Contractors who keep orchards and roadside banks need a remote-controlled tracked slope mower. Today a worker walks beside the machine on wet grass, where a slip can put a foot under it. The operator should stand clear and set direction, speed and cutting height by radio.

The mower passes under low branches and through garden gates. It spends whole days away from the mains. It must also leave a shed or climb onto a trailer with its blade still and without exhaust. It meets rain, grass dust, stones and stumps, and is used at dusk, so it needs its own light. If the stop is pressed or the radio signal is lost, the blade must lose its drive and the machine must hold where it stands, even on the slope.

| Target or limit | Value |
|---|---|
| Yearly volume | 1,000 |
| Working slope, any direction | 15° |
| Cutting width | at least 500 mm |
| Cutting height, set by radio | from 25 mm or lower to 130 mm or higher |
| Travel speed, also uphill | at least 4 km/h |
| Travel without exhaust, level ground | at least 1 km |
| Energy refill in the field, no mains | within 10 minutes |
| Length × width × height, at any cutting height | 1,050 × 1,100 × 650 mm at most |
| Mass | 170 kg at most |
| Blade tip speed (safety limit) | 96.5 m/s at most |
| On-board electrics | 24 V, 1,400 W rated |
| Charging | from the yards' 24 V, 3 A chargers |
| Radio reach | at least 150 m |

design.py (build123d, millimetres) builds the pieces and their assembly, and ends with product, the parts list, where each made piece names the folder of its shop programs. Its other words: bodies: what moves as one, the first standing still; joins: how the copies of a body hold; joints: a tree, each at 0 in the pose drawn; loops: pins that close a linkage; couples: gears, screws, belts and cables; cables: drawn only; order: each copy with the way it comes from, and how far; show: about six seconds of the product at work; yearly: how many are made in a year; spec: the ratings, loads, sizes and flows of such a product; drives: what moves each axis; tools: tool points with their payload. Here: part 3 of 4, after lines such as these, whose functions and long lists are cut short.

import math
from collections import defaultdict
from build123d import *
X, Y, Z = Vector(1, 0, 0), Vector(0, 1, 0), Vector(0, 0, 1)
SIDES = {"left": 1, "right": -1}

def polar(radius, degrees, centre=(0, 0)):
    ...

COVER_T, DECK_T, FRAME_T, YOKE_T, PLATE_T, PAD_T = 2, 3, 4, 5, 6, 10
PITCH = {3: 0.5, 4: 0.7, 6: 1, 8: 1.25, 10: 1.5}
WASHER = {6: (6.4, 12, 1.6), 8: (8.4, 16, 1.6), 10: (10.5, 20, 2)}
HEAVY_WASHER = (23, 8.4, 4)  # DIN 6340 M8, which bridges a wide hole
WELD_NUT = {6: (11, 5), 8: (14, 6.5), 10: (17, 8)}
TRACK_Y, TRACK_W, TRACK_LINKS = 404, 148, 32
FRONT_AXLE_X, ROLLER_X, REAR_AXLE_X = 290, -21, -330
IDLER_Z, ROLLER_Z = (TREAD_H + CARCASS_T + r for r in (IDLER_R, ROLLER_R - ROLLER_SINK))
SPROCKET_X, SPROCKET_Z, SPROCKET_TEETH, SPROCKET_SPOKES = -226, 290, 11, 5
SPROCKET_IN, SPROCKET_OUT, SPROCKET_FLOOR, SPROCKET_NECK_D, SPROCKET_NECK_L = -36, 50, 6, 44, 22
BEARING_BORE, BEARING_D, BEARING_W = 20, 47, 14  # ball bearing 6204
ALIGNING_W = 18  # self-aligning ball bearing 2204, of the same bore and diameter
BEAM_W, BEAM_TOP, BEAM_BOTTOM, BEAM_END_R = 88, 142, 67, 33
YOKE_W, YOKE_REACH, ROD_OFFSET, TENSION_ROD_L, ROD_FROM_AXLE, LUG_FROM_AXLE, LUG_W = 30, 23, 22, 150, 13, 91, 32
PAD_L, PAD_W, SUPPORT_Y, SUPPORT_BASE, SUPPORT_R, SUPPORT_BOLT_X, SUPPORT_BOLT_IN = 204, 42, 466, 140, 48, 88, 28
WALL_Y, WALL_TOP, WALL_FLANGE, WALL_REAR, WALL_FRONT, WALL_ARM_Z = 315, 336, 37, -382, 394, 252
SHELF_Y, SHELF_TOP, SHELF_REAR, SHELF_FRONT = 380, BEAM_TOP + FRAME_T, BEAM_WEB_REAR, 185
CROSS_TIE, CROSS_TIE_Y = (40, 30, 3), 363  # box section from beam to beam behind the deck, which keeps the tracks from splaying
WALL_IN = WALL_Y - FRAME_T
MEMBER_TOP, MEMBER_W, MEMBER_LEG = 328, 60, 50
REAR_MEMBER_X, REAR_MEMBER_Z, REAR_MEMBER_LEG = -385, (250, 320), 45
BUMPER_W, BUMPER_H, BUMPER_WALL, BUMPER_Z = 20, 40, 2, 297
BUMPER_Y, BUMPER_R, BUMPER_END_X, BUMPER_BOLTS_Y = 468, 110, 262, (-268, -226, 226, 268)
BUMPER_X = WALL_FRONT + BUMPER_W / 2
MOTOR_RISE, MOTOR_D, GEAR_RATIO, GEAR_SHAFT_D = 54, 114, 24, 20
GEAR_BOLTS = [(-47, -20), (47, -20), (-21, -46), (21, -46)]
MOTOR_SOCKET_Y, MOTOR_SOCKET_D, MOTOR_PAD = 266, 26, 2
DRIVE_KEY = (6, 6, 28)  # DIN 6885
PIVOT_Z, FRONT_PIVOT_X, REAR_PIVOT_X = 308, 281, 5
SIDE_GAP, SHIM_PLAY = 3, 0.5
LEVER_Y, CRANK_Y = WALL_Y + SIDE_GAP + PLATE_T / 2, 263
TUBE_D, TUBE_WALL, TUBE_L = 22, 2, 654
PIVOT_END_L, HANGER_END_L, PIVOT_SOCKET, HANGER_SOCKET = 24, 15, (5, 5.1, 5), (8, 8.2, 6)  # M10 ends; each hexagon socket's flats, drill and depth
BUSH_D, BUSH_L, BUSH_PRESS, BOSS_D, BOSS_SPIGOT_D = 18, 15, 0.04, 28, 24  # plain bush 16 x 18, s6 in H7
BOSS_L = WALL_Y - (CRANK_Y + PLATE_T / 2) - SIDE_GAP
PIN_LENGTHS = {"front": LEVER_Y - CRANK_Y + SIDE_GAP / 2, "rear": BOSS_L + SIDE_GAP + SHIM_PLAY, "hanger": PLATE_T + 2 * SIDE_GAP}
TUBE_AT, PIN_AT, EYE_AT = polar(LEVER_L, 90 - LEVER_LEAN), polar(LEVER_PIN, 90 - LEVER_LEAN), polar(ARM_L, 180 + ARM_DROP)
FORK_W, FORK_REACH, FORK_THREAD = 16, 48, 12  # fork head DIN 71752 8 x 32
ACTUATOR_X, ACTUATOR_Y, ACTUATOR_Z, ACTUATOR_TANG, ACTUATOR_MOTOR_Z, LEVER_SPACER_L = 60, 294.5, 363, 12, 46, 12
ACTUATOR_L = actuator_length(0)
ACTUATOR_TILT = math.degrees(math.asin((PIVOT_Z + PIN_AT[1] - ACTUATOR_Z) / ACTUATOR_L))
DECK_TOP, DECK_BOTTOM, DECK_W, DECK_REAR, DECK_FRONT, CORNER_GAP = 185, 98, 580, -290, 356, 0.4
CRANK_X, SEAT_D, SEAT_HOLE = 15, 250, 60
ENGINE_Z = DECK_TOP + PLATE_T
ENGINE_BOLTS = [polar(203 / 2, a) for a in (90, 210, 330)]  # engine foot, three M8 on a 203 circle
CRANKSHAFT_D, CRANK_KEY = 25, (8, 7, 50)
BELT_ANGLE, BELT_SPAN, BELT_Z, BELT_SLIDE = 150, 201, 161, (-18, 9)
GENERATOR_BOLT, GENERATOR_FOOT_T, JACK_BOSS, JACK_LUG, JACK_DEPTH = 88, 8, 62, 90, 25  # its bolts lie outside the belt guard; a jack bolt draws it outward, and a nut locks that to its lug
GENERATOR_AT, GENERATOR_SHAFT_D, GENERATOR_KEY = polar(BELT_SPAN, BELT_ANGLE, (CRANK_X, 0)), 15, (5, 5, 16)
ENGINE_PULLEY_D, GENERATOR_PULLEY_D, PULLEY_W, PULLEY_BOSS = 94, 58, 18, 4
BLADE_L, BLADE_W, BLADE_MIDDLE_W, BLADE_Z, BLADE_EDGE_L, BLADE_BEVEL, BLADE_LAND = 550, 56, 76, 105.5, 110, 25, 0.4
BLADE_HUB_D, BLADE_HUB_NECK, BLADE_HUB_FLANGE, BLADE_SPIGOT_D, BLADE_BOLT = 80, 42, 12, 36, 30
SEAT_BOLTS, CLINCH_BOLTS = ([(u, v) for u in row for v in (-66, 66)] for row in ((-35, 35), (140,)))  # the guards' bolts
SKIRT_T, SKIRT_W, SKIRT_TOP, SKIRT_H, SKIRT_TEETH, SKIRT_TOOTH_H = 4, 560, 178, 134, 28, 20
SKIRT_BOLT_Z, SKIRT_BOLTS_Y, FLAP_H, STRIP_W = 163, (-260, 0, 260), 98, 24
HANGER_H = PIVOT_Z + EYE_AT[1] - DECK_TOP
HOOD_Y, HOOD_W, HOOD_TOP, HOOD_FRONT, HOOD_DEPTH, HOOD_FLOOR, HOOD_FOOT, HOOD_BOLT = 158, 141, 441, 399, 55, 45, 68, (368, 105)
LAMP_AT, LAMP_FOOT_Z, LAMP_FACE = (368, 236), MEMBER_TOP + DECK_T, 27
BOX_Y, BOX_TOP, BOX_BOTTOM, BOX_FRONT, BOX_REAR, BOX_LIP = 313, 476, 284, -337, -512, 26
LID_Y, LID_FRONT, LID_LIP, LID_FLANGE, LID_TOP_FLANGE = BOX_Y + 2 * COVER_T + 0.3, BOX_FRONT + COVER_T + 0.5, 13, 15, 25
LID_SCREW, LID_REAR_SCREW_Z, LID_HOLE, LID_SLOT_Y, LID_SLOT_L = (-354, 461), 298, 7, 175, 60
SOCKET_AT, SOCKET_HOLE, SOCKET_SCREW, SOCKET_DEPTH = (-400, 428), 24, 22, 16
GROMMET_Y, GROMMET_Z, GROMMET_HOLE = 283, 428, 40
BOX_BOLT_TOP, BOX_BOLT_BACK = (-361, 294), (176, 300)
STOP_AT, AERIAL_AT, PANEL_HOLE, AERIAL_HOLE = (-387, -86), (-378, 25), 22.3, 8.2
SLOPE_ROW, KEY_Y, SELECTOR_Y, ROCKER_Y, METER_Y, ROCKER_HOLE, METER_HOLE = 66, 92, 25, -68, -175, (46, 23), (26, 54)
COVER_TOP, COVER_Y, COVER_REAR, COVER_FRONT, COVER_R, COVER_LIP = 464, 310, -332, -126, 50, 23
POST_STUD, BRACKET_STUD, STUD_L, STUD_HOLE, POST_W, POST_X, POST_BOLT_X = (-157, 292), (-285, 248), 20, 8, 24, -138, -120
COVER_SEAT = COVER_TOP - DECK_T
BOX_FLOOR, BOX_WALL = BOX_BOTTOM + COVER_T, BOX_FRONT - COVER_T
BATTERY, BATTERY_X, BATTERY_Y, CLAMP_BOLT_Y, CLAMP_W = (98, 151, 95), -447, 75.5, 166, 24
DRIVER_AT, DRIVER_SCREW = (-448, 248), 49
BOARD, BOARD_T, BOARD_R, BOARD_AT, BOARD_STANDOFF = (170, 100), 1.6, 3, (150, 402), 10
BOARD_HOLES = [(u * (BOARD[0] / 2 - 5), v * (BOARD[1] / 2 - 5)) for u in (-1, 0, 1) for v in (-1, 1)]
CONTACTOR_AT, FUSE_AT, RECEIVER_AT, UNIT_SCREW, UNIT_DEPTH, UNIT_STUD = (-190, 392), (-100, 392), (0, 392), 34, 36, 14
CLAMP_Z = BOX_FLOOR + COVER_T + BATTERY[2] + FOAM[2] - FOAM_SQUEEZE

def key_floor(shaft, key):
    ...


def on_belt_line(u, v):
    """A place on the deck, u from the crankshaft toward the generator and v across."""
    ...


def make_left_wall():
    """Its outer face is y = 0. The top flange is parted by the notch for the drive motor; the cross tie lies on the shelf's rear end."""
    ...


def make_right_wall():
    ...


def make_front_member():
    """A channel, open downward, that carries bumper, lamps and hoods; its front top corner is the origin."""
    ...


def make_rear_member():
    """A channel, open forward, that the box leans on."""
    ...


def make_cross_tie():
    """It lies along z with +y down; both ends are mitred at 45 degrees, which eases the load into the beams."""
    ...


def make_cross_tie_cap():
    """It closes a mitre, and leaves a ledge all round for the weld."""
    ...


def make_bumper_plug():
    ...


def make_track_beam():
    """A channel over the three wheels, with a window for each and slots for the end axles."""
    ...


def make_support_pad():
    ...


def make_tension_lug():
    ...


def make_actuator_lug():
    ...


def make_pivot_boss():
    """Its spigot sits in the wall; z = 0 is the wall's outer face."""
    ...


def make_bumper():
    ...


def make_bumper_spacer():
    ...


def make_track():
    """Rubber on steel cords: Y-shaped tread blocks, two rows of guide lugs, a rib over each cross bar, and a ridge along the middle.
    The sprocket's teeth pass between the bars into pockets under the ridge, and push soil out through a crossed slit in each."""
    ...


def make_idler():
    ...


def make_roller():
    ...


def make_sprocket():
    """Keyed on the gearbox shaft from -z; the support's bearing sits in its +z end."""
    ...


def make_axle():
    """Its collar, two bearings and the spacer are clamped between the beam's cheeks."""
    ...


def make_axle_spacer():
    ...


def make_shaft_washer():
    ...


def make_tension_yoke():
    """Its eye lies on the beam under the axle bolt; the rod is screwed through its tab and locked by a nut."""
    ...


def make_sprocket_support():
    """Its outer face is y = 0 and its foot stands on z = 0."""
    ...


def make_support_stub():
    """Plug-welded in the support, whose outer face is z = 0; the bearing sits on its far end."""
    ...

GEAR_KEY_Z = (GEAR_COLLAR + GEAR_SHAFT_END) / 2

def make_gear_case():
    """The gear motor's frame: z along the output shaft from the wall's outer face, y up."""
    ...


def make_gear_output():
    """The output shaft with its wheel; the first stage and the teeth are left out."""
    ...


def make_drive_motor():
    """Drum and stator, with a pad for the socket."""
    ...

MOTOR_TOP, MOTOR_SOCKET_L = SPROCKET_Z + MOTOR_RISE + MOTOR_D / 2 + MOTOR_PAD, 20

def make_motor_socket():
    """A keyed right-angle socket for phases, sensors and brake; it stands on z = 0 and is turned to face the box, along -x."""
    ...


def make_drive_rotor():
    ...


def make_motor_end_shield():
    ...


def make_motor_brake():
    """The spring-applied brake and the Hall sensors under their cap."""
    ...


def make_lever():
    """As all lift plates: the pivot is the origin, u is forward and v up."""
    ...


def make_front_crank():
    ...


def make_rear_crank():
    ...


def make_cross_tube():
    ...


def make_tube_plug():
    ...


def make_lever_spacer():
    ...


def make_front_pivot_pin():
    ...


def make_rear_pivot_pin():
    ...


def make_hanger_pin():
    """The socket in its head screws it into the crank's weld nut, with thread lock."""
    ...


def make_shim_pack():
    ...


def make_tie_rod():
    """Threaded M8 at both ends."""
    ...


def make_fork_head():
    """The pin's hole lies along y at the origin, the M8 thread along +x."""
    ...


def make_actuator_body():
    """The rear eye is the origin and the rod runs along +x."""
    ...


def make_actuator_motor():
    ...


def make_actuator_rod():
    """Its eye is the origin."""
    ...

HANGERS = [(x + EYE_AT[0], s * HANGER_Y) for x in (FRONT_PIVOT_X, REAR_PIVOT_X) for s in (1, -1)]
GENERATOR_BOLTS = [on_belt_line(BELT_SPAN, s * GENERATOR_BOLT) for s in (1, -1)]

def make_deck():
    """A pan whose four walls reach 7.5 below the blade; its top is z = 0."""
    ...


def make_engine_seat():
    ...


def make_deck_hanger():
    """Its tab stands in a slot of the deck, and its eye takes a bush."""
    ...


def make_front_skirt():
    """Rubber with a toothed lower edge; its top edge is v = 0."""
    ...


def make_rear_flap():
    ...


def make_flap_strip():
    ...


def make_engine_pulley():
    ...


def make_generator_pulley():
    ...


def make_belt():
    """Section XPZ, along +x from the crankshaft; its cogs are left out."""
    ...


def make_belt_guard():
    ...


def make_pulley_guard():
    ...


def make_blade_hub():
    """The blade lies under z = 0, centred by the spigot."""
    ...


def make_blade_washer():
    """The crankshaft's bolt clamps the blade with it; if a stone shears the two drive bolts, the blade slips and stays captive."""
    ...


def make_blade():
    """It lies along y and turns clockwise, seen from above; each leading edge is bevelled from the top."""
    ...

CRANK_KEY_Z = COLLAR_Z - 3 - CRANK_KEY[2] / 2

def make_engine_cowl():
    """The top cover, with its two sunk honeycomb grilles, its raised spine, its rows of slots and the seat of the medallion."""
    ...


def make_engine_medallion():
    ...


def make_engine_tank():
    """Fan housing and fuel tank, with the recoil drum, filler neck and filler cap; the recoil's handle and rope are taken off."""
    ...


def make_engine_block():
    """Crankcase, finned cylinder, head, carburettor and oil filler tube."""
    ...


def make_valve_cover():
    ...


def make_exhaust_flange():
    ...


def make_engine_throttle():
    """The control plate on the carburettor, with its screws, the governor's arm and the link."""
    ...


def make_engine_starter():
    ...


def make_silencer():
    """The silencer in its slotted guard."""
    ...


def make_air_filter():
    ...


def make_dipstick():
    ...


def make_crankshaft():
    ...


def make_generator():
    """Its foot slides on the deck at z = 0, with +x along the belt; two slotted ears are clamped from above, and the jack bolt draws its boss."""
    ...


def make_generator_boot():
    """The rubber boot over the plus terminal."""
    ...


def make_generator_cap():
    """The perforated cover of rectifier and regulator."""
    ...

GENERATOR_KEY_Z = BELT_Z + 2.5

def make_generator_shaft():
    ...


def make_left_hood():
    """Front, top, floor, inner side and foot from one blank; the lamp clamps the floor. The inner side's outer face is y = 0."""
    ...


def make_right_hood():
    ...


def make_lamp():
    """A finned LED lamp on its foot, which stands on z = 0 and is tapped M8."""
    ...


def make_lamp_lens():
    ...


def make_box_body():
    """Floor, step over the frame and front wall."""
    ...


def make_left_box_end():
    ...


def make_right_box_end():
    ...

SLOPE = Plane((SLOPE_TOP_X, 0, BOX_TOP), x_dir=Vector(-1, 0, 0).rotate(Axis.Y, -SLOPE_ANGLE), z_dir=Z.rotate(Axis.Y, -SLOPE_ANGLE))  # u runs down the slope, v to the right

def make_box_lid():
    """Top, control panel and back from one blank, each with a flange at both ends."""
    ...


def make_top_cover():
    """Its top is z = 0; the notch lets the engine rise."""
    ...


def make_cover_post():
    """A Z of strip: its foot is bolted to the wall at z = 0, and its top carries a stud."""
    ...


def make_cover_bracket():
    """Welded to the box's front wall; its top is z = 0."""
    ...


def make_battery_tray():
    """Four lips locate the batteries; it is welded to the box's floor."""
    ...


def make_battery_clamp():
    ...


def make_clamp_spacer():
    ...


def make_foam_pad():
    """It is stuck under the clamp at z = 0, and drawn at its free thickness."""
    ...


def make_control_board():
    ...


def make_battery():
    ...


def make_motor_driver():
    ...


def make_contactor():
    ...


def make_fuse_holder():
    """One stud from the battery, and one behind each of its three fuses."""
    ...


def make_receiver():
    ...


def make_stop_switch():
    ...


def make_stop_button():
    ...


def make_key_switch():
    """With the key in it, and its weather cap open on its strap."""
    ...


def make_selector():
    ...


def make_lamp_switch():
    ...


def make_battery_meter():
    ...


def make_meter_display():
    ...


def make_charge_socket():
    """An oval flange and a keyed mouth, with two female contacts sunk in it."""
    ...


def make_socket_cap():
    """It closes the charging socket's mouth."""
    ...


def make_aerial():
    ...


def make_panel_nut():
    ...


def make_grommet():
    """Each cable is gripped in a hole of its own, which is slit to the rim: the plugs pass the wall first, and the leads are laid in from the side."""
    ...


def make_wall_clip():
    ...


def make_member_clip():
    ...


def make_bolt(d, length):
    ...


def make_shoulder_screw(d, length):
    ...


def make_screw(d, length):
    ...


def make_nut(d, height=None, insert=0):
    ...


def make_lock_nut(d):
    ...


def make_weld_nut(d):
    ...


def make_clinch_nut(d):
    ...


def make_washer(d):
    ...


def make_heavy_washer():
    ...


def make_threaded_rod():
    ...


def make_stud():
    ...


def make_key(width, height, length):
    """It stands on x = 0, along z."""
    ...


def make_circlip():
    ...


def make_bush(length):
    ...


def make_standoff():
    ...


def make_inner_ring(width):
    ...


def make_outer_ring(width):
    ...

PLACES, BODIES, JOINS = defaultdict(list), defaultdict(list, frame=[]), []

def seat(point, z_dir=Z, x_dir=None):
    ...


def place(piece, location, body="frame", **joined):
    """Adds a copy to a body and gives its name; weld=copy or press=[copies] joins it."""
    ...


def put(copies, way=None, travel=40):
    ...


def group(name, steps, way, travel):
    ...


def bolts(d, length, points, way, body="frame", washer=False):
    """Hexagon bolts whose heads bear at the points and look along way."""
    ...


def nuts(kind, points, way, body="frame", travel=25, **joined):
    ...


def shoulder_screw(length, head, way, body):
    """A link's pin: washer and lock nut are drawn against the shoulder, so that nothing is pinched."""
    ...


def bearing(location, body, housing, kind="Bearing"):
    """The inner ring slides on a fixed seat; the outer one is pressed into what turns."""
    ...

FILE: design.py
def welded_frame():
    """MIG welded in a jig, then reamed and coated."""
    front = place("Front member", Pos(WALL_FRONT, 0, MEMBER_TOP))
    steps = [put(front)]
    steps += nuts("Weld nut M10", [(WALL_FRONT - DECK_T, y, BUMPER_Z) for y in BUMPER_BOLTS_Y], -X, weld=front)
    steps += nuts("Weld nut M8", [(HOOD_BOLT[0], s * HOOD_BOLT[1], MEMBER_TOP - DECK_T) for s in (1, -1)], -Z, weld=front)
    walls = []
    for side, s in SIDES.items():
        wall = place(f"{side.title()} wall", Pos(0, s * WALL_Y, 0), weld=front)
        walls.append(wall)
        parts = [put(wall)]
        parts += nuts("Weld nut M8", [(BOX_BOLT_TOP[0], s * BOX_BOLT_TOP[1], WALL_TOP - FRAME_T)], -Z, weld=wall)
        parts += nuts("Weld nut M6", [(POST_BOLT_X, s * POST_STUD[1], WALL_TOP - FRAME_T)], -Z, weld=wall)
        parts += nuts("Pivot boss", [(x, s * WALL_Y, PIVOT_Z) for x in (FRONT_PIVOT_X, REAR_PIVOT_X)], Y * s, weld=wall)
        parts[-1]["from"] = [0, -s, 0]
        parts += [put(place("Actuator lug", seat((ACTUATOR_X, s * ACTUATOR_Y + e * LUG_SPREAD, ACTUATOR_Z), -Y), weld=wall), Z) for e in (1, -1)]
        beam = place("Track beam", Pos(0, s * TRACK_Y, 0), weld=wall)
        parts.append(put(beam, -Z))
        parts.append(put(place("Support pad", seat((SPROCKET_X, s * (SUPPORT_Y - PAD_W / 2), BEAM_TOP), Z, X * s), weld=beam), Z))
        for f in (1, -1):
            spots = [(x - e * LUG_FROM_AXLE, s * TRACK_Y + f * (BEAM_W / 2 + ROD_OFFSET), IDLER_Z) for x, e in END_AXLES]
            parts.append(put([place("Tension lug", seat(p, X, Z * -f), weld=beam) for p in spots], Y * f))
        steps += group(f"{side} side", parts, Y * s, 80)
    steps.append(put(place("Rear member", Pos(REAR_MEMBER_X, 0, 0), weld=walls), -X, 60))
    middle = Vector(SHELF_REAR + CROSS_TIE[0] / 2, 0, SHELF_TOP + CROSS_TIE[1] / 2)
    tie = place("Cross tie", seat(middle, Y), weld=walls)
    steps += [put(tie, -X, 80), *(put(place("Cross tie cap", seat(middle + Y * s * CROSS_TIE_Y, Y * s + Z), weld=tie), Z, 20) for s in SIDES.values())]
    for x, s, up in WALL_CLIPS:
        edge = seat((x, s * (WALL_Y - WALL_FLANGE), WALL_TOP - FRAME_T / 2), X * s * up, Y * s)
        steps.append(put(place("Wall clip", edge, clamp=walls[s < 0]), Y * -s, 14))
    steps.append(put([place("Member clip", seat((MEMBER_BACK + DECK_T / 2, y, MEMBER_TOP - MEMBER_LEG), Y, Z), clamp=front) for y in MEMBER_CLIPS], -Z, 14))
    for k, (s, x) in enumerate((s, x) for s in SIDES.values() for x in (FRONT_PIVOT_X, REAR_PIVOT_X)):
        for y, e in ((WALL_Y - BUSH_L, 1), (WALL_Y - BOSS_L, -1)):
            steps.append(put(place("Pivot bush", seat((x, s * y, PIVOT_Z), Y * s), press=f"Pivot boss-{k + 1}"), Y * s * e, 20))
    return steps


LUG_SPREAD = ACTUATOR_TANG / 2 + 1 + YOKE_T / 2
WALL_CLIPS = [(-55, 1, 1), (-55, -1, 1), (-30, 1, -1), (95, 1, -1), (230, 1, -1)]  # x, side, and over or under the flange
MEMBER_BACK, MEMBER_CLIPS = WALL_FRONT - MEMBER_W, (-150, 0, 150)
END_AXLES = ((FRONT_AXLE_X, 1), (REAR_AXLE_X, -1))
WHEELS = {"front idler": ("Idler", FRONT_AXLE_X, IDLER_Z), "roller": ("Roller", ROLLER_X, ROLLER_Z), "rear idler": ("Idler", REAR_AXLE_X, IDLER_Z)}
WHEEL_COPIES = {}


def wheels(side, s):
    steps, out = [], Y * s
    for name, (piece, x, z) in WHEELS.items():
        body, hub = f"{side} {name}", seat((x, s * TRACK_Y, z), out)
        rim = WHEEL_COPIES[body] = place(piece, hub, body)
        rings = [bearing(hub * Pos(0, 0, lift), body, rim) for lift in (-BEARING_W, 0)]
        parts = [put(rim), *(put(pair, out) for pair in rings), put(place("Circlip", hub * Pos(0, 0, BEARING_W), body, snap=rim), out, 10),
                 put(place("Axle", hub), -out, 62), put(place("Axle spacer", hub * Pos(0, 0, BEARING_W)), out, 30)]
        steps += group(body, parts, -Z, 130)
    for f in (1, -1):
        cheek, n = s * TRACK_Y + f * BEAM_W / 2, Y * f
        steps += bolts(10, 20, [(ROLLER_X, cheek, ROLLER_Z)], n, washer=True)
        for x, e in END_AXLES:
            rod_y, lug_x = cheek + f * ROD_OFFSET, x - e * LUG_FROM_AXLE
            parts = [put(place("Tension yoke", seat((x, cheek, IDLER_Z), n, X * e))), put(place("Tension rod", seat((x - e * ROD_FROM_AXLE, rod_y, IDLER_Z), X * e)), X * -e, 20),
                     *nuts("Nut M10", [(x - e * YOKE_REACH, rod_y, IDLER_Z)], X * e), put(place("Nut M10", seat((lug_x + e * PLATE_T / 2, rod_y, IDLER_Z), X * e)), X * -e, 90)]
            steps += group(f"{side} tensioner {x} {f}", parts, X * e, 80)
            steps += nuts("Nut M10", [(lug_x - e * PLATE_T / 2, rod_y, IDLER_Z)], X * -e, travel=75)
            steps += bolts(10, 25, [(x, cheek + f * YOKE_T, IDLER_Z)], n)
    return steps


def track_drive(side, s):
    out, body = Y * s, f"{side} sprocket"
    flange, hub = (seat((SPROCKET_X, s * y, SPROCKET_Z), out, X * -s) for y in (WALL_Y, TRACK_Y))
    unit = [place(piece, flange) for piece in ("Gear case", "Drive motor", "Motor end shield", "Motor brake")]
    unit += [place("Gear output", flange, body), place("Drive rotor", flange, f"{side} rotor")]
    unit.append(place("Motor socket", Pos(SPROCKET_X, s * MOTOR_SOCKET_Y, MOTOR_TOP)))
    spots = [Vector(SPROCKET_X + u, s * WALL_IN, SPROCKET_Z + v) for u, v in GEAR_BOLTS]
    steps = [put(unit, out, 125), *nuts("Heavy washer M8", spots, -out, travel=10), *bolts(8, 20, [p - out * HEAVY_WASHER[2] for p in spots], -out)]
    steps.append(put(place("Drive key", flange * Pos(key_floor(GEAR_SHAFT_D, DRIVE_KEY), 0, GEAR_KEY_Z), body), X * -s, 10))
    sprocket = place("Sprocket", hub, body)
    steps += [put(sprocket, out, 45), put(place("Shaft washer", hub * Pos(0, 0, SPROCKET_FLOOR), body), out, 50)]
    steps += bolts(10, 20, [(SPROCKET_X, s * (TRACK_Y + SPROCKET_FLOOR + FRAME_T), SPROCKET_Z)], out, body)
    steps[-1]["travel"] = 62
    rings = bearing(hub * Pos(0, 0, SPROCKET_OUT - ALIGNING_W), body, sprocket, "Aligning bearing")
    support = place("Sprocket support", seat((SPROCKET_X, s * SUPPORT_Y, BEAM_TOP + PAD_T), Z, X * s))
    stub = place("Support stub", seat((SPROCKET_X, s * SUPPORT_Y, SPROCKET_Z), -out), weld=support)
    steps += [put(rings, out, 20), *group(f"{side} support", [put(support), put(stub, -out, 10)], out, 50)]
    steps += bolts(8, 16, [(SPROCKET_X + e * SUPPORT_BOLT_X, s * (SUPPORT_Y - SUPPORT_BOLT_IN), BEAM_TOP + PAD_T + PLATE_T) for e in (1, -1)], Z, washer=True)
    # The closed track is slipped over its wheels with both idlers slid in
    return steps + [{"put": [place("Track", Pos(0, s * TRACK_Y, 0))], "in_place": "wound"}]


def lift_point(pivot_x, offset, y):
    return (pivot_x + offset[0], y, PIVOT_Z + offset[1])


def pivoted(piece, x, s, body):
    """Shims between crank and boss, a shouldered pin from outside, and its washer and lock nut inside the crank."""
    length, out = PIN_LENGTHS[piece.split()[0].lower()], Y * s
    outer, inner = (Vector(x, s * (CRANK_Y + e * PLATE_T / 2), PIVOT_Z) for e in (1, -1))
    return [put(place("Shim pack", seat(outer, out), body), -Z), put(place(piece, seat(outer, out), body), out, length + PIVOT_END_L + 2),
            *nuts("Washer M10", [inner], -out, body, 20), *nuts("Lock nut M10", [inner - out * WASHER[10][2]], -out, body, 20)]


def lift_cranks():
    tube = place("Cross tube", seat(lift_point(FRONT_PIVOT_X, TUBE_AT, -TUBE_L / 2), Y), "lever")
    parts, steps, cranks = [put(tube)], [], {}
    for s in SIDES.values():
        for piece, y in (("Front crank", CRANK_Y), ("Lever", LEVER_Y)):
            cranks[piece, s] = place(piece, seat((FRONT_PIVOT_X, s * y, PIVOT_Z), -Y), "lever", weld=tube)
            parts.append(put(cranks[piece, s], Y * s, 70))
    for side, s in SIDES.items():
        body, eye_y = f"{side} rear crank", s * (CRANK_Y + PLATE_T / 2)
        parts += nuts("Crank weld nut M10", [lift_point(FRONT_PIVOT_X, EYE_AT, eye_y)], Y * s, "lever", 10, weld=cranks["Front crank", s])
        rear = place("Rear crank", seat((REAR_PIVOT_X, s * CRANK_Y, PIVOT_Z), -Y), body)
        nut = nuts("Crank weld nut M10", [lift_point(REAR_PIVOT_X, EYE_AT, eye_y)], Y * s, body, 10, weld=rear)
        steps += pivoted("Front pivot pin", FRONT_PIVOT_X, s, "lever")
        steps += group(body, [put(rear), *nut], Y * -s, 30) + pivoted("Rear pivot pin", REAR_PIVOT_X, s, body)
    parts += [put(place("Tube plug", seat(lift_point(FRONT_PIVOT_X, TUBE_AT, s * TUBE_L / 2), Y * s), "lever", press=tube), Y * s, 15) for s in SIDES.values()]
    return group("lever", parts, Z, 70) + steps


BELT_X = Vector(*polar(1, BELT_ANGLE))


def bare_deck():
    """It is hung before the engine goes on, so that each pin goes straight in from the middle."""
    deck = place("Deck", Pos(0, 0, DECK_TOP), "deck")
    steps, eyes = [put(deck), put(place("Engine seat", Pos(CRANK_X, 0, DECK_TOP), "deck", weld=deck), Z)], []
    for x, y in HANGERS:
        eye, out = Vector(x, y, DECK_TOP + HANGER_H), Y * math.copysign(1, y)
        hanger = place("Deck hanger", seat(eye, -Y), "deck", weld=deck)
        steps += [put(hanger, Z), put(place("Eye bush", seat(eye - out * PLATE_T / 2, out), "deck", press=hanger), -out, 10)]
        eyes.append((eye + out * (PLATE_T / 2 + SIDE_GAP), out, "lever" if x > REAR_PIVOT_X else f"{'left' if y > 0 else 'right'} rear crank"))
    steps.append(put(place("Generator lug", seat((*on_belt_line(BELT_SPAN + JACK_LUG, 0), DECK_TOP + ROD_OFFSET), BELT_X, Z.cross(BELT_X)), "deck", weld=deck), Z))
    steps += nuts("Deck weld nut M8", [(*bolt, DECK_TOP - DECK_T) for bolt in GENERATOR_BOLTS], -Z, "deck", weld=deck)
    steps += nuts("Clinch nut M6", [(*on_belt_line(*bolt), DECK_TOP) for bolt in CLINCH_BOLTS], Z, "deck", press=deck)
    for x, e in ((DECK_FRONT, 1), (DECK_REAR, -1)):
        top = seat((x, 0, SKIRT_TOP), X * e, Y * e)
        steps.append(put(place("Front skirt" if e > 0 else "Rear flap", top, "deck"), X * e))
        steps += bolts(6, 20, [(x - e * DECK_T, y, SKIRT_BOLT_Z) for y in SKIRT_BOLTS_Y], X * -e, "deck")
        if e > 0:
            steps += nuts("Washer M6", [(x + SKIRT_T, y, SKIRT_BOLT_Z) for y in SKIRT_BOLTS_Y], X, "deck")
        else:
            steps.append(put(place("Flap strip", top * Pos(0, 0, SKIRT_T), "deck"), -X))
        steps += nuts("Lock nut M6", [(x + e * (SKIRT_T + (WASHER[6][2] if e > 0 else DECK_T)), y, SKIRT_BOLT_Z) for y in SKIRT_BOLTS_Y], X * e, "deck")
    steps = group("deck", steps, -Z, 300)
    for shoulder, out, crank in eyes:
        steps.append(put(place("Shim pack", seat(shoulder, -out), crank), Z))
        steps.append(put(place("Hanger pin", seat(shoulder, -out), crank), -out, PIN_LENGTHS["hanger"] + HANGER_END_L + 2))
    return steps

def engine_and_cutter():
    """Generator and engine are lowered onto the deck; the rest goes on from below, with the mower on a stand."""
    engine, generator, underside = Pos(CRANK_X, 0, ENGINE_Z), seat((*GENERATOR_AT, DECK_TOP), Z, BELT_X), DECK_TOP - DECK_T
    steps = [put([*(place(piece, generator, "deck") for piece in ("Generator", "Generator cap", "Generator boot")), place("Generator shaft", generator, "generator")], Z, 330)]
    steps += bolts(8, 25, [(*bolt, DECK_TOP + GENERATOR_FOOT_T) for bolt in GENERATOR_BOLTS], Z, "deck", washer=True)
    steps.append(put(place("Nut M10", seat((*on_belt_line(BELT_SPAN + JACK_LUG - PLATE_T / 2, 0), DECK_TOP + ROD_OFFSET), -BELT_X, Z.cross(BELT_X)), "deck"), Z))
    steps += bolts(10, 45, [(*on_belt_line(BELT_SPAN + JACK_LUG + PLATE_T / 2, 0), DECK_TOP + ROD_OFFSET)], BELT_X, "deck")
    steps.append(put([*(place(piece, engine, "deck") for piece in ENGINE_PARTS), place("Crankshaft", engine, "blade")], Z, 360))
    steps += bolts(8, 25, [(CRANK_X + x, y, underside) for x, y in ENGINE_BOLTS], -Z, "deck", washer=True)
    steps.append(put(place("Crank key", Pos(CRANK_X + key_floor(CRANKSHAFT_D, CRANK_KEY), 0, CRANK_KEY_Z), "blade"), X, 12))
    steps.append(put(place("Generator key", generator * Pos(key_floor(GENERATOR_SHAFT_D, GENERATOR_KEY), 0, GENERATOR_KEY_Z - DECK_TOP), "generator"), BELT_X, 10))
    steps.append(put(place("Engine pulley", Pos(CRANK_X, 0, BELT_Z), "blade"), -Z, 70))
    steps.append(put(place("Generator pulley", generator * Pos(0, 0, BELT_Z - DECK_TOP), "generator"), -Z))
    steps += nuts("Washer M10", [(*GENERATOR_AT, BELT_Z - PULLEY_W / 2)], -Z, "generator")
    steps += nuts("Lock nut M10", [(*GENERATOR_AT, BELT_Z - PULLEY_W / 2 - WASHER[10][2])], -Z, "generator")
    # The closed belt is slipped over its pulleys with the generator slid in
    steps.append({"put": [place("Belt", seat((CRANK_X, 0, BELT_Z), Z, BELT_X), "deck")], "in_place": "wound"})
    steps.append(put(place("Blade hub", Pos(CRANK_X, 0, BLADE_Z + FRAME_T), "blade"), -Z, 50))
    for piece, way in (("Belt guard", 1), ("Pulley guard", -1)):
        aside = [round(v, 2) for v in BELT_X * way * (BLADE_HUB_D / 2 + 2)]
        steps.append({"put": [place(piece, seat((CRANK_X, 0, underside), Z, BELT_X), "deck")], "path": [[0, 0, -7.5], aside, [0, 0, -80]]})
    steps += bolts(6, 10, [(*on_belt_line(*bolt), underside - COVER_T) for bolt in SEAT_BOLTS + CLINCH_BOLTS], -Z, "deck")
    steps += [put(place(piece, Pos(CRANK_X, 0, z), "blade"), -Z) for piece, z in (("Blade", BLADE_Z), ("Blade washer", BLADE_Z - PLATE_T))]
    steps += bolts(10, 35, [(CRANK_X, 0, BLADE_Z - PLATE_T)], -Z, "blade")
    return steps + bolts(8, 20, [(CRANK_X, e * BLADE_BOLT, BLADE_Z - PLATE_T) for e in (1, -1)], -Z, "blade")


ENGINE_PARTS = ("Engine block", "Engine tank", "Engine cowl", "Engine medallion", "Engine starter", "Silencer", "Air filter", "Dipstick", "Valve cover", "Exhaust flange", "Engine throttle")


def actuator(side, s):
    out, y = Y * s, s * ACTUATOR_Y
    mount = seat((ACTUATOR_X, y, ACTUATOR_Z)) * Rot(0, -ACTUATOR_TILT, 0)
    unit = [*(place(piece, mount, f"{side} actuator") for piece in ("Actuator body", "Actuator motor")), place("Actuator rod", mount * Pos(ACTUATOR_L, 0, 0), f"{side} ram")]
    return [put(unit, Z), *shoulder_screw(25, (ACTUATOR_X, y - s * (LUG_SPREAD + YOKE_T / 2), ACTUATOR_Z), -out, "frame")]


def lift_links(side, s):
    out, tie = Y * s, f"{side} tie rod"
    front, rear = (Vector(lift_point(x, PIN_AT, s * CRANK_Y)) for x in (FRONT_PIVOT_X, REAR_PIVOT_X))
    parts = [put(place("Tie rod", seat(rear + X * (FORK_REACH - FORK_THREAD), X), tie))]
    for eye, e in ((rear, 1), (front, -1)):
        parts += [put(place("Thin nut M8", seat(eye + X * e * FORK_REACH, X * e), tie), X * -e, 20), put(place("Fork head", seat(eye, Z, X * e), tie), X * -e, 15)]
    steps = [{"group": tie, "steps": parts}, {"put": ["@" + tie], "path": [[0, 0, 30], [-60, 0, 0], [0, 0, 60]]}]
    outside, spacers = Vector(front.X, s * (LEVER_Y + PLATE_T / 2), front.Z), (LEVER_Y - PLATE_T / 2 - LEVER_SPACER_L, CRANK_Y + FORK_W / 2 + 0.1)
    steps.append(put([place("Lever spacer", seat((front.X, s * v, front.Z), out), "lever") for v in spacers], X, 25))
    return steps + shoulder_screw(70, outside, out, "lever") + shoulder_screw(FORK_W, rear + out * FORK_W / 2, out, tie)


def lamps_and_bumper():
    steps = []
    for side, s in SIDES.items():
        foot = Pos(LAMP_AT[0], s * LAMP_AT[1], LAMP_FOOT_Z)
        steps += group(f"{side} lamp", [put(place(f"{side.title()} hood", Pos(0, s * HOOD_Y, 0))), put([place("Lamp", foot), place("Lamp lens", foot)], -X, 60)], X, 80)
        steps += bolts(8, 16, [(LAMP_AT[0], s * LAMP_AT[1], MEMBER_TOP - DECK_T)], -Z)
        steps += bolts(8, 16, [(HOOD_BOLT[0], s * HOOD_BOLT[1], MEMBER_TOP + DECK_T)], Z, washer=True)
    bumper = place("Bumper", Pos(BUMPER_X, 0, BUMPER_Z))
    spacers = [place("Bumper spacer", seat((WALL_FRONT, y, BUMPER_Z), X)) for y in BUMPER_BOLTS_Y]
    plugs = [place("Bumper plug", seat((BUMPER_END_X, s * BUMPER_Y, BUMPER_Z), -X), press=bumper) for s in SIDES.values()]
    steps += group("bumper", [put(bumper), put(spacers, -X, 25), put(plugs, -X, 15)], X, 160)
    return steps + bolts(10, 35, [(WALL_FRONT + BUMPER_W, y, BUMPER_Z) for y in BUMPER_BOLTS_Y], X, washer=True)


BATTERY_TOP = BOX_FLOOR + COVER_T + BATTERY[2]


def on_wall(y, z, depth=0):
    """A place on the inside of the box's front wall."""
    return (BOX_WALL - depth, y, z)


def on_slope(y):
    return SLOPE.location * Pos(SLOPE_ROW, -y, 0)


def screws(d, length, points, way):
    return [put([place(f"Screw M{d}x{length}", seat(p, way)) for p in points], way, length + 2)]


def rear_box():
    box = place("Box body", Pos())
    steps = [put(box), *nuts("Weld nut M8", [(REAR_MEMBER_X - COVER_T, s * BOX_BOLT_BACK[0], BOX_BOLT_BACK[1]) for s in (1, -1)], -X, weld=box)]
    steps += nuts("Weld nut M6", [(BATTERY_X, s * CLAMP_BOLT_Y, BOX_FLOOR) for s in (1, -1)], Z, weld=box)
    steps += nuts("Clinch nut M6", [(BOX_REAR + 2 * COVER_T, 0, LID_REAR_SCREW_Z)], X, press=box)
    ends = {s: place(f"{side.title()} box end", seat((0, s * (BOX_Y + COVER_T / 2), 0), -Y), weld=box) for side, s in SIDES.items()}
    brackets = {s: place("Cover bracket", Pos(0, s * BRACKET_STUD[1], COVER_SEAT), weld=box) for s in (1, -1)}
    tray = place("Battery tray", Pos(BATTERY_X, 0, BOX_FLOOR), weld=box)
    steps += [put(end, Y * s) for s, end in ends.items()] + [put(brackets.values(), X), put(tray, Z, 200)]
    for s in (1, -1):
        steps += nuts("Clinch nut M6", [(LID_SCREW[0], s * BOX_Y, LID_SCREW[1])], Y * -s, press=ends[s])
        steps.append(put(place("Stud M6", Pos(BRACKET_STUD[0], s * BRACKET_STUD[1], COVER_SEAT - YOKE_T), press=brackets[s]), -Z, STUD_L + 2))
    driver_screws = [(DRIVER_AT[0], s * DRIVER_AT[1] + e * DRIVER_SCREW) for s in (1, -1) for e in (1, -1)]
    unit_screws = [(y + e * UNIT_SCREW, z) for y, z in (CONTACTOR_AT, FUSE_AT) for e in (1, -1)]
    standoffs = [(BOARD_AT[0] + u, BOARD_AT[1] + v) for u, v in BOARD_HOLES]
    steps += nuts("Clinch nut M4", [(*p, BOX_BOTTOM) for p in driver_screws], -Z, press=box)
    steps += nuts("Clinch nut M4", [(BOX_FRONT, *p) for p in unit_screws], X, press=box)
    steps.append(put([place("Standoff M3", seat((BOX_FRONT, *p), -X), press=box) for p in standoffs], X, 15))
    steps += nuts("Grommet", [(BOX_FRONT, s * GROMMET_Y, GROMMET_Z) for s in (1, -1)], X, snap=box)
    steps.append(put(place("Control board", seat(on_wall(*BOARD_AT, BOARD_STANDOFF - COVER_T), -X, -Y)), -X))
    steps += screws(3, 6, [on_wall(*p, BOARD_STANDOFF - COVER_T + BOARD_T) for p in standoffs], -X)
    steps.append(put([place("Contactor", seat(on_wall(*CONTACTOR_AT), -X)), place("Fuse holder", seat(on_wall(*FUSE_AT), -X))], -X))
    steps += screws(4, 8, [on_wall(*p, 3) for p in unit_screws], -X)
    steps.append(put(place("Receiver", seat(on_wall(*RECEIVER_AT), -X), glue=box), -X))  # stuck on with foam tape
    steps.append(put([place("Motor driver", Pos(DRIVER_AT[0], s * DRIVER_AT[1], BOX_FLOOR)) for s in (1, -1)], Z, 200))
    steps += screws(4, 8, [(*p, BOX_FLOOR + 3) for p in driver_screws], Z)
    socket = seat((SOCKET_AT[0], BOX_Y + COVER_T, SOCKET_AT[1]), Y)
    steps += nuts("Clinch nut M4", [(SOCKET_AT[0] + e * SOCKET_SCREW, BOX_Y, SOCKET_AT[1]) for e in (1, -1)], -Y, press=ends[1])
    steps.append(put([place("Charge socket", socket), place("Socket cap", socket)], Y))
    steps += screws(4, 8, [(SOCKET_AT[0] + e * SOCKET_SCREW, BOX_Y + COVER_T + 3, SOCKET_AT[1]) for e in (1, -1)], Y)
    steps = group("box", steps, -X, 130)
    steps += bolts(8, 16, [(BOX_BOLT_TOP[0], s * BOX_BOLT_TOP[1], WALL_TOP + COVER_T) for s in (1, -1)], Z)
    steps += bolts(8, 16, [(REAR_MEMBER_X + DECK_T, s * BOX_BOLT_BACK[0], BOX_BOLT_BACK[1]) for s in (1, -1)], X)
    steps[-1]["travel"] = 70
    # The batteries stand in the tray, and the clamp's foam pads press them down
    steps += [put(place("Battery", Pos(BATTERY_X, s * BATTERY_Y, BOX_FLOOR + COVER_T), rests=tray), Z, 200) for s in (1, -1)]
    steps.append(put([place("Clamp spacer", Pos(BATTERY_X, s * CLAMP_BOLT_Y, BOX_FLOOR + WELD_NUT[6][1])) for s in (1, -1)], Z, 200))
    clamp = place("Battery clamp", Pos(BATTERY_X, 0, CLAMP_Z))
    pads = [place("Foam pad", Pos(BATTERY_X, s * BATTERY_Y, CLAMP_Z), glue=clamp) for s in (1, -1)]
    steps += group("clamp", [put(clamp), put(pads, -Z, 10)], Z, 100)
    return steps + bolts(6, 110, [(BATTERY_X, s * CLAMP_BOLT_Y, CLAMP_Z + FRAME_T) for s in (1, -1)], Z)


def lid_and_cover():
    lid, stop, up = place("Box lid", Pos()), Pos(*STOP_AT, BOX_TOP), SLOPE.z_dir
    steps = [put(lid), put([place("Stop switch", stop), place("Stop button", stop)], Z, 50), put(place("Aerial", Pos(*AERIAL_AT, BOX_TOP)), Z, 20)]
    steps.append(put([place("Key switch", on_slope(KEY_Y) * Rot(0, 0, 90)), place("Selector", on_slope(SELECTOR_Y))], up))
    steps.append(put(place("Lamp switch", on_slope(ROCKER_Y), snap=lid), up))
    steps.append(put([place("Battery meter", on_slope(METER_Y), snap=lid), place("Meter display", on_slope(METER_Y))], up))
    steps += nuts("Panel nut", [(*STOP_AT, BOX_TOP - COVER_T)], -Z, travel=45) + nuts("Thin nut M8", [(*AERIAL_AT, BOX_TOP - COVER_T)], -Z)
    steps.append(put([place("Panel nut", on_slope(y) * Pos(0, 0, -COVER_T - 5)) for y in (KEY_Y, SELECTOR_Y)], -up))
    steps = group("lid", steps, Z, 200) + bolts(6, 12, [(BOX_REAR, 0, LID_REAR_SCREW_Z)], -X)
    for s in (1, -1):
        steps += bolts(6, 12, [(LID_SCREW[0], s * LID_Y, LID_SCREW[1])], Y * s)
        post = place("Cover post", Pos(0, s * POST_STUD[1], WALL_TOP))
        stud = place("Stud M6", Pos(POST_STUD[0], s * POST_STUD[1], COVER_SEAT - YOKE_T), press=post)
        steps += group(f"post {s}", [put(post), put(stud, -Z, STUD_L + 2)], Z, 60) + bolts(6, 16, [(POST_BOLT_X, s * POST_STUD[1], WALL_TOP + YOKE_T)], Z)
    steps.append(put(place("Top cover", Pos(0, 0, COVER_TOP)), Z, 60))
    studs = [(x, s * y) for x, y in (POST_STUD, BRACKET_STUD) for s in (1, -1)]
    return steps + nuts("Washer M6", [(*p, COVER_TOP) for p in studs], Z) + nuts("Lock nut M6", [(*p, COVER_TOP + WASHER[6][2]) for p in studs], Z)


ORDER = welded_frame() + [step for side, s in SIDES.items() for step in actuator(side, s)] + lift_cranks()
for side, s in SIDES.items():
    ORDER += wheels(side, s)
DRIVES = [track_drive(side, s) for side, s in SIDES.items()]
ORDER += [step for drive in DRIVES for step in drive[:-1]] + bare_deck() + engine_and_cutter() + [drive[-1] for drive in DRIVES]
for side, s in SIDES.items():
    ORDER += lift_links(side, s)
ORDER += lamps_and_bumper() + rear_box() + lid_and_cover()


def copies(piece, shape):
    return [location * shape for location in PLACES[piece]]


if __name__ == "__main__":
    assembly = Compound(children=[
        *copies("Front member", make_front_member()),  # Front member
        *copies("Weld nut M10", make_weld_nut(10)),  # Weld nut M10
        *copies("Weld nut M8", make_weld_nut(8)),  # Weld nut M8
        *copies("Left wall", make_left_wall()),  # Left wall
        *copies("Weld nut M6", make_weld_nut(6)),  # Weld nut M6
        *copies("Pivot boss", make_pivot_boss()),  # Pivot boss
        *copies("Actuator lug", make_actuator_lug()),  # Actuator lug
        *copies("Track beam", make_track_beam()),  # Track beam
        *copies("Support pad", make_support_pad()),  # Support pad
        *copies("Tension lug", make_tension_lug()),  # Tension lug
        *copies("Right wall", make_right_wall()),  # Right wall
        *copies("Rear member", make_rear_member()),  # Rear member
        *copies("Cross tie", make_cross_tie()),  # Cross tie
        *copies("Cross tie cap", make_cross_tie_cap()),  # Cross tie cap
        *copies("Wall clip", make_wall_clip()),  # Wall clip
        *copies("Member clip", make_member_clip()),  # Member clip
        *copies("Pivot bush", make_bush(BUSH_L)),  # Pivot bush
        *copies("Actuator body", make_actuator_body()),  # Actuator body
        *copies("Actuator motor", make_actuator_motor()),  # Actuator motor
        *copies("Actuator rod", make_actuator_rod()),  # Actuator rod
        *copies("Shoulder screw M6x25", make_shoulder_screw(6, 25)),  # Shoulder screw M6x25
        *copies("Washer M6", make_washer(6)),  # Washer M6
        *copies("Lock nut M6", make_lock_nut(6)),  # Lock nut M6
        *copies("Cross tube", make_cross_tube()),  # Cross tube
        *copies("Front crank", make_front_crank()),  # Front crank
        *copies("Lever", make_lever()),  # Lever
        *copies("Eye bush", make_bush(PLATE_T)),  # Eye bush
        *copies("Rear crank", make_rear_crank()),  # Rear crank
        *copies("Crank weld nut M10", make_weld_nut(10)),  # Crank weld nut M10
        *copies("Shim pack", make_shim_pack()),  # Shim pack
        *copies("Front pivot pin", make_front_pivot_pin()),  # Front pivot pin
        *copies("Lock nut M10", make_lock_nut(10)),  # Lock nut M10
        *copies("Rear pivot pin", make_rear_pivot_pin()),  # Rear pivot pin
        *copies("Tube plug", make_tube_plug()),  # Tube plug
        *copies("Idler", make_idler()),  # Idler
        *copies("Bearing inner ring", make_inner_ring(BEARING_W)),  # Bearing inner ring
        *copies("Bearing outer ring", make_outer_ring(BEARING_W)),  # Bearing outer ring
        *copies("Circlip", make_circlip()),  # Circlip
        *copies("Axle", make_axle()),  # Axle
        *copies("Axle spacer", make_axle_spacer()),  # Axle spacer
        *copies("Roller", make_roller()),  # Roller
        *copies("Washer M10", make_washer(10)),  # Washer M10
        *copies("Bolt M10x20", make_bolt(10, 20)),  # Bolt M10x20
        *copies("Tension yoke", make_tension_yoke()),  # Tension yoke
        *copies("Tension rod", make_threaded_rod()),  # Tension rod
        *copies("Nut M10", make_nut(10)),  # Nut M10
        *copies("Bolt M10x25", make_bolt(10, 25)),  # Bolt M10x25
        *copies("Gear case", make_gear_case()),  # Gear case
        *copies("Drive motor", make_drive_motor()),  # Drive motor
        *copies("Motor end shield", make_motor_end_shield()),  # Motor end shield
        *copies("Motor brake", make_motor_brake()),  # Motor brake
        *copies("Gear output", make_gear_output()),  # Gear output
        *copies("Drive rotor", make_drive_rotor()),  # Drive rotor
        *copies("Motor socket", make_motor_socket()),  # Motor socket
        *copies("Heavy washer M8", make_heavy_washer()),  # Heavy washer M8
        *copies("Bolt M8x20", make_bolt(8, 20)),  # Bolt M8x20
        *copies("Bolt M8x16", make_bolt(8, 16)),  # Bolt M8x16
        *copies("Drive key", make_key(*DRIVE_KEY)),  # Drive key
        *copies("Sprocket", make_sprocket()),  # Sprocket
        *copies("Shaft washer", make_shaft_washer()),  # Shaft washer
        *copies("Aligning bearing inner ring", make_inner_ring(ALIGNING_W)),  # Aligning bearing inner ring
        *copies("Aligning bearing outer ring", make_outer_ring(ALIGNING_W)),  # Aligning bearing outer ring
        *copies("Sprocket support", make_sprocket_support()),  # Sprocket support
        *copies("Support stub", make_support_stub()),  # Support stub
        *copies("Washer M8", make_washer(8)),  # Washer M8
        *copies("Track", make_track()),  # Track
        *copies("Deck", make_deck()),  # Deck
        *copies("Engine seat", make_engine_seat()),  # Engine seat
        *copies("Deck hanger", make_deck_hanger()),  # Deck hanger
        *copies("Generator lug", make_tension_lug()),  # Generator lug
        *copies("Deck weld nut M8", make_weld_nut(8)),  # Deck weld nut M8
        *copies("Clinch nut M6", make_clinch_nut(6)),  # Clinch nut M6
        *copies("Front skirt", make_front_skirt()),  # Front skirt
        *copies("Bolt M6x20", make_bolt(6, 20)),  # Bolt M6x20
        *copies("Rear flap", make_rear_flap()),  # Rear flap
        *copies("Flap strip", make_flap_strip()),  # Flap strip
        *copies("Engine block", make_engine_block()),  # Engine block
        *copies("Engine tank", make_engine_tank()),  # Engine tank
        *copies("Engine cowl", make_engine_cowl()),  # Engine cowl
        *copies("Engine medallion", make_engine_medallion()),  # Engine medallion
        *copies("Engine starter", make_engine_starter()),  # Engine starter
        *copies("Silencer", make_silencer()),  # Silencer
        *copies("Air filter", make_air_filter()),  # Air filter
        *copies("Dipstick", make_dipstick()),  # Dipstick
        *copies("Valve cover", make_valve_cover()),  # Valve cover
        *copies("Exhaust flange", make_exhaust_flange()),  # Exhaust flange
        *copies("Engine throttle", make_engine_throttle()),  # Engine throttle
        *copies("Crankshaft", make_crankshaft()),  # Crankshaft
        *copies("Bolt M8x25", make_bolt(8, 25)),  # Bolt M8x25
        *copies("Generator", make_generator()),  # Generator
        *copies("Generator cap", make_generator_cap()),  # Generator cap
        *copies("Generator boot", make_generator_boot()),  # Generator boot
        *copies("Bolt M10x45", make_bolt(10, 45)),  # Bolt M10x45
        *copies("Generator shaft", make_generator_shaft()),  # Generator shaft
        *copies("Crank key", make_key(*CRANK_KEY)),  # Crank key
        *copies("Generator key", make_key(*GENERATOR_KEY)),  # Generator key
        *copies("Engine pulley", make_engine_pulley()),  # Engine pulley
        *copies("Generator pulley", make_generator_pulley()),  # Generator pulley
        *copies("Belt", make_belt()),  # Belt
        *copies("Belt guard", make_belt_guard()),  # Belt guard
        *copies("Pulley guard", make_pulley_guard()),  # Pulley guard
        *copies("Bolt M6x10", make_bolt(6, 10)),  # Bolt M6x10
        *copies("Bolt M6x12", make_bolt(6, 12)),  # Bolt M6x12
        *copies("Blade hub", make_blade_hub()),  # Blade hub
        *copies("Blade", make_blade()),  # Blade
        *copies("Blade washer", make_blade_washer()),  # Blade washer
        *copies("Hanger pin", make_hanger_pin()),  # Hanger pin
        *copies("Tie rod", make_tie_rod()),  # Tie rod
        *copies("Thin nut M8", make_nut(8, 4)),  # Thin nut M8
        *copies("Fork head", make_fork_head()),  # Fork head
        *copies("Lever spacer", make_lever_spacer()),  # Lever spacer
        *copies("Shoulder screw M6x70", make_shoulder_screw(6, 70)),  # Shoulder screw M6x70
        *copies("Shoulder screw M6x16", make_shoulder_screw(6, 16)),  # Shoulder screw M6x16
        *copies("Left hood", make_left_hood()),  # Left hood
        *copies("Lamp", make_lamp()),  # Lamp
        *copies("Lamp lens", make_lamp_lens()),  # Lamp lens
        *copies("Right hood", make_right_hood()),  # Right hood
        *copies("Bumper", make_bumper()),  # Bumper
        *copies("Bumper spacer", make_bumper_spacer()),  # Bumper spacer
        *copies("Bumper plug", make_bumper_plug()),  # Bumper plug
        *copies("Bolt M10x35", make_bolt(10, 35)),  # Bolt M10x35
        *copies("Box body", make_box_body()),  # Box body
        *copies("Left box end", make_left_box_end()),  # Left box end
        *copies("Right box end", make_right_box_end()),  # Right box end
        *copies("Cover bracket", make_cover_bracket()),  # Cover bracket
        *copies("Battery tray", make_battery_tray()),  # Battery tray
        *copies("Stud M6", make_stud()),  # Stud M6
        *copies("Clinch nut M4", make_clinch_nut(4)),  # Clinch nut M4
        *copies("Standoff M3", make_standoff()),  # Standoff M3
        *copies("Grommet", make_grommet()),  # Grommet
        *copies("Control board", make_control_board()),  # Control board
        *copies("Screw M3x6", make_screw(3, 6)),  # Screw M3x6
        *copies("Contactor", make_contactor()),  # Contactor
        *copies("Fuse holder", make_fuse_holder()),  # Fuse holder
        *copies("Screw M4x8", make_screw(4, 8)),  # Screw M4x8
        *copies("Receiver", make_receiver()),  # Receiver
        *copies("Motor driver", make_motor_driver()),  # Motor driver
        *copies("Charge socket", make_charge_socket()),  # Charge socket
        *copies("Socket cap", make_socket_cap()),  # Socket cap
        *copies("Battery", make_battery()),  # Battery
        *copies("Clamp spacer", make_clamp_spacer()),  # Clamp spacer
        *copies("Battery clamp", make_battery_clamp()),  # Battery clamp
        *copies("Foam pad", make_foam_pad()),  # Foam pad
        *copies("Bolt M6x110", make_bolt(6, 110)),  # Bolt M6x110
        *copies("Box lid", make_box_lid()),  # Box lid
        *copies("Stop switch", make_stop_switch()),  # Stop switch
        *copies("Stop button", make_stop_button()),  # Stop button
        *copies("Aerial", make_aerial()),  # Aerial
        *copies("Key switch", make_key_switch()),  # Key switch
        *copies("Selector", make_selector()),  # Selector
        *copies("Lamp switch", make_lamp_switch()),  # Lamp switch
        *copies("Battery meter", make_battery_meter()),  # Battery meter
        *copies("Meter display", make_meter_display()),  # Meter display
        *copies("Panel nut", make_panel_nut()),  # Panel nut
        *copies("Cover post", make_cover_post()),  # Cover post
        *copies("Bolt M6x16", make_bolt(6, 16)),  # Bolt M6x16
        *copies("Top cover", make_top_cover()),  # Top cover
    ])


# ---------------------------------------------------------------- the product

RED, BLACK, ZINC, STEEL, TURNING = "#ee3a16 paint", "black paint", "zinc steel", "mild steel S235", "free-cutting steel 11SMnPb30"
YELLOW_ZINC, ZINC_FLAKE = "yellow zinc steel", "zinc flake steel"
GEAR_MOTOR = "brushless gear motor 24 V 600 W 3000 rpm with 24:1 spur gearbox, Hall sensors and brake"
ENGINE = "Rato RV225 four-stroke petrol motor 224 cc 4.5 kW, vertical shaft, 24 V electric start, recoil handle and rope taken off"
ACTUATOR = "linear actuator 24 V 50 W 1000 N, 60 mm stroke, self-locking lead screw, limit switches set to 58 mm"
GENERATOR, LAMP = "generator 28 V 1000 W with rectifier and constant-voltage regulator", "LED work lamp 24 V 18 W"
BEARING, ALIGNING = "sealed ball bearing 6204-2RS", "sealed self-aligning ball bearing 2204-2RS"
CHARGE = "charging socket 24 V 10 A with shrouded female contacts and sealing cap"
STOP, METER = "emergency stop switch 22 mm, 2 NC, 24 V 10 A", "battery meter 24 V"


def thread(male, d, start, end, pitch=None):
    return {"male": male, "d": d, "pitch": pitch or PITCH[d], "from": list(start), "to": list(end)}


def along_z(male, d, z0, z1, at=(0, 0), pitch=None):
    return thread(male, d, (*at, z0), (*at, z1), pitch)


def made(name, material, finish, *threads):
    return {name: {"folder": name.lower().replace(" ", "_"), "material": material, "finish": finish, **({"threads": list(threads)} if threads else {})}}


def bought(name, sold_as, finish, material, grams, *threads, **more):
    return {name: {"bought": sold_as, "finish": finish, "material": material, "grams": grams, **({"threads": list(threads)} if threads else {}), **more}}


STANDARD = {"Bolt": "ISO4017", "Screw": "ISO7045", "Nut": "ISO4032", "Thin nut": "ISO4035", "Lock nut": "ISO7040", "Washer": "ISO7089", "Clinch nut": "CLINCH"}
# Whatever is screwed in without a lock nut has a nylon patch on its thread, DIN 267-28, since the engine shakes it
PATCHED = [name for name in PLACES if name.startswith(("Bolt", "Screw")) and name != "Bolt M6x20"]
PIECES = {name: {"bought": f"{STANDARD[kind]} M{size}" + " with thread-locking patch" * (name in PATCHED),
                 "finish": YELLOW_ZINC if kind in ("Bolt", "Washer") and size[0] != "6" else ZINC}
          for name in PLACES for kind, _, size in [name.rpartition(" M")] if kind in STANDARD}
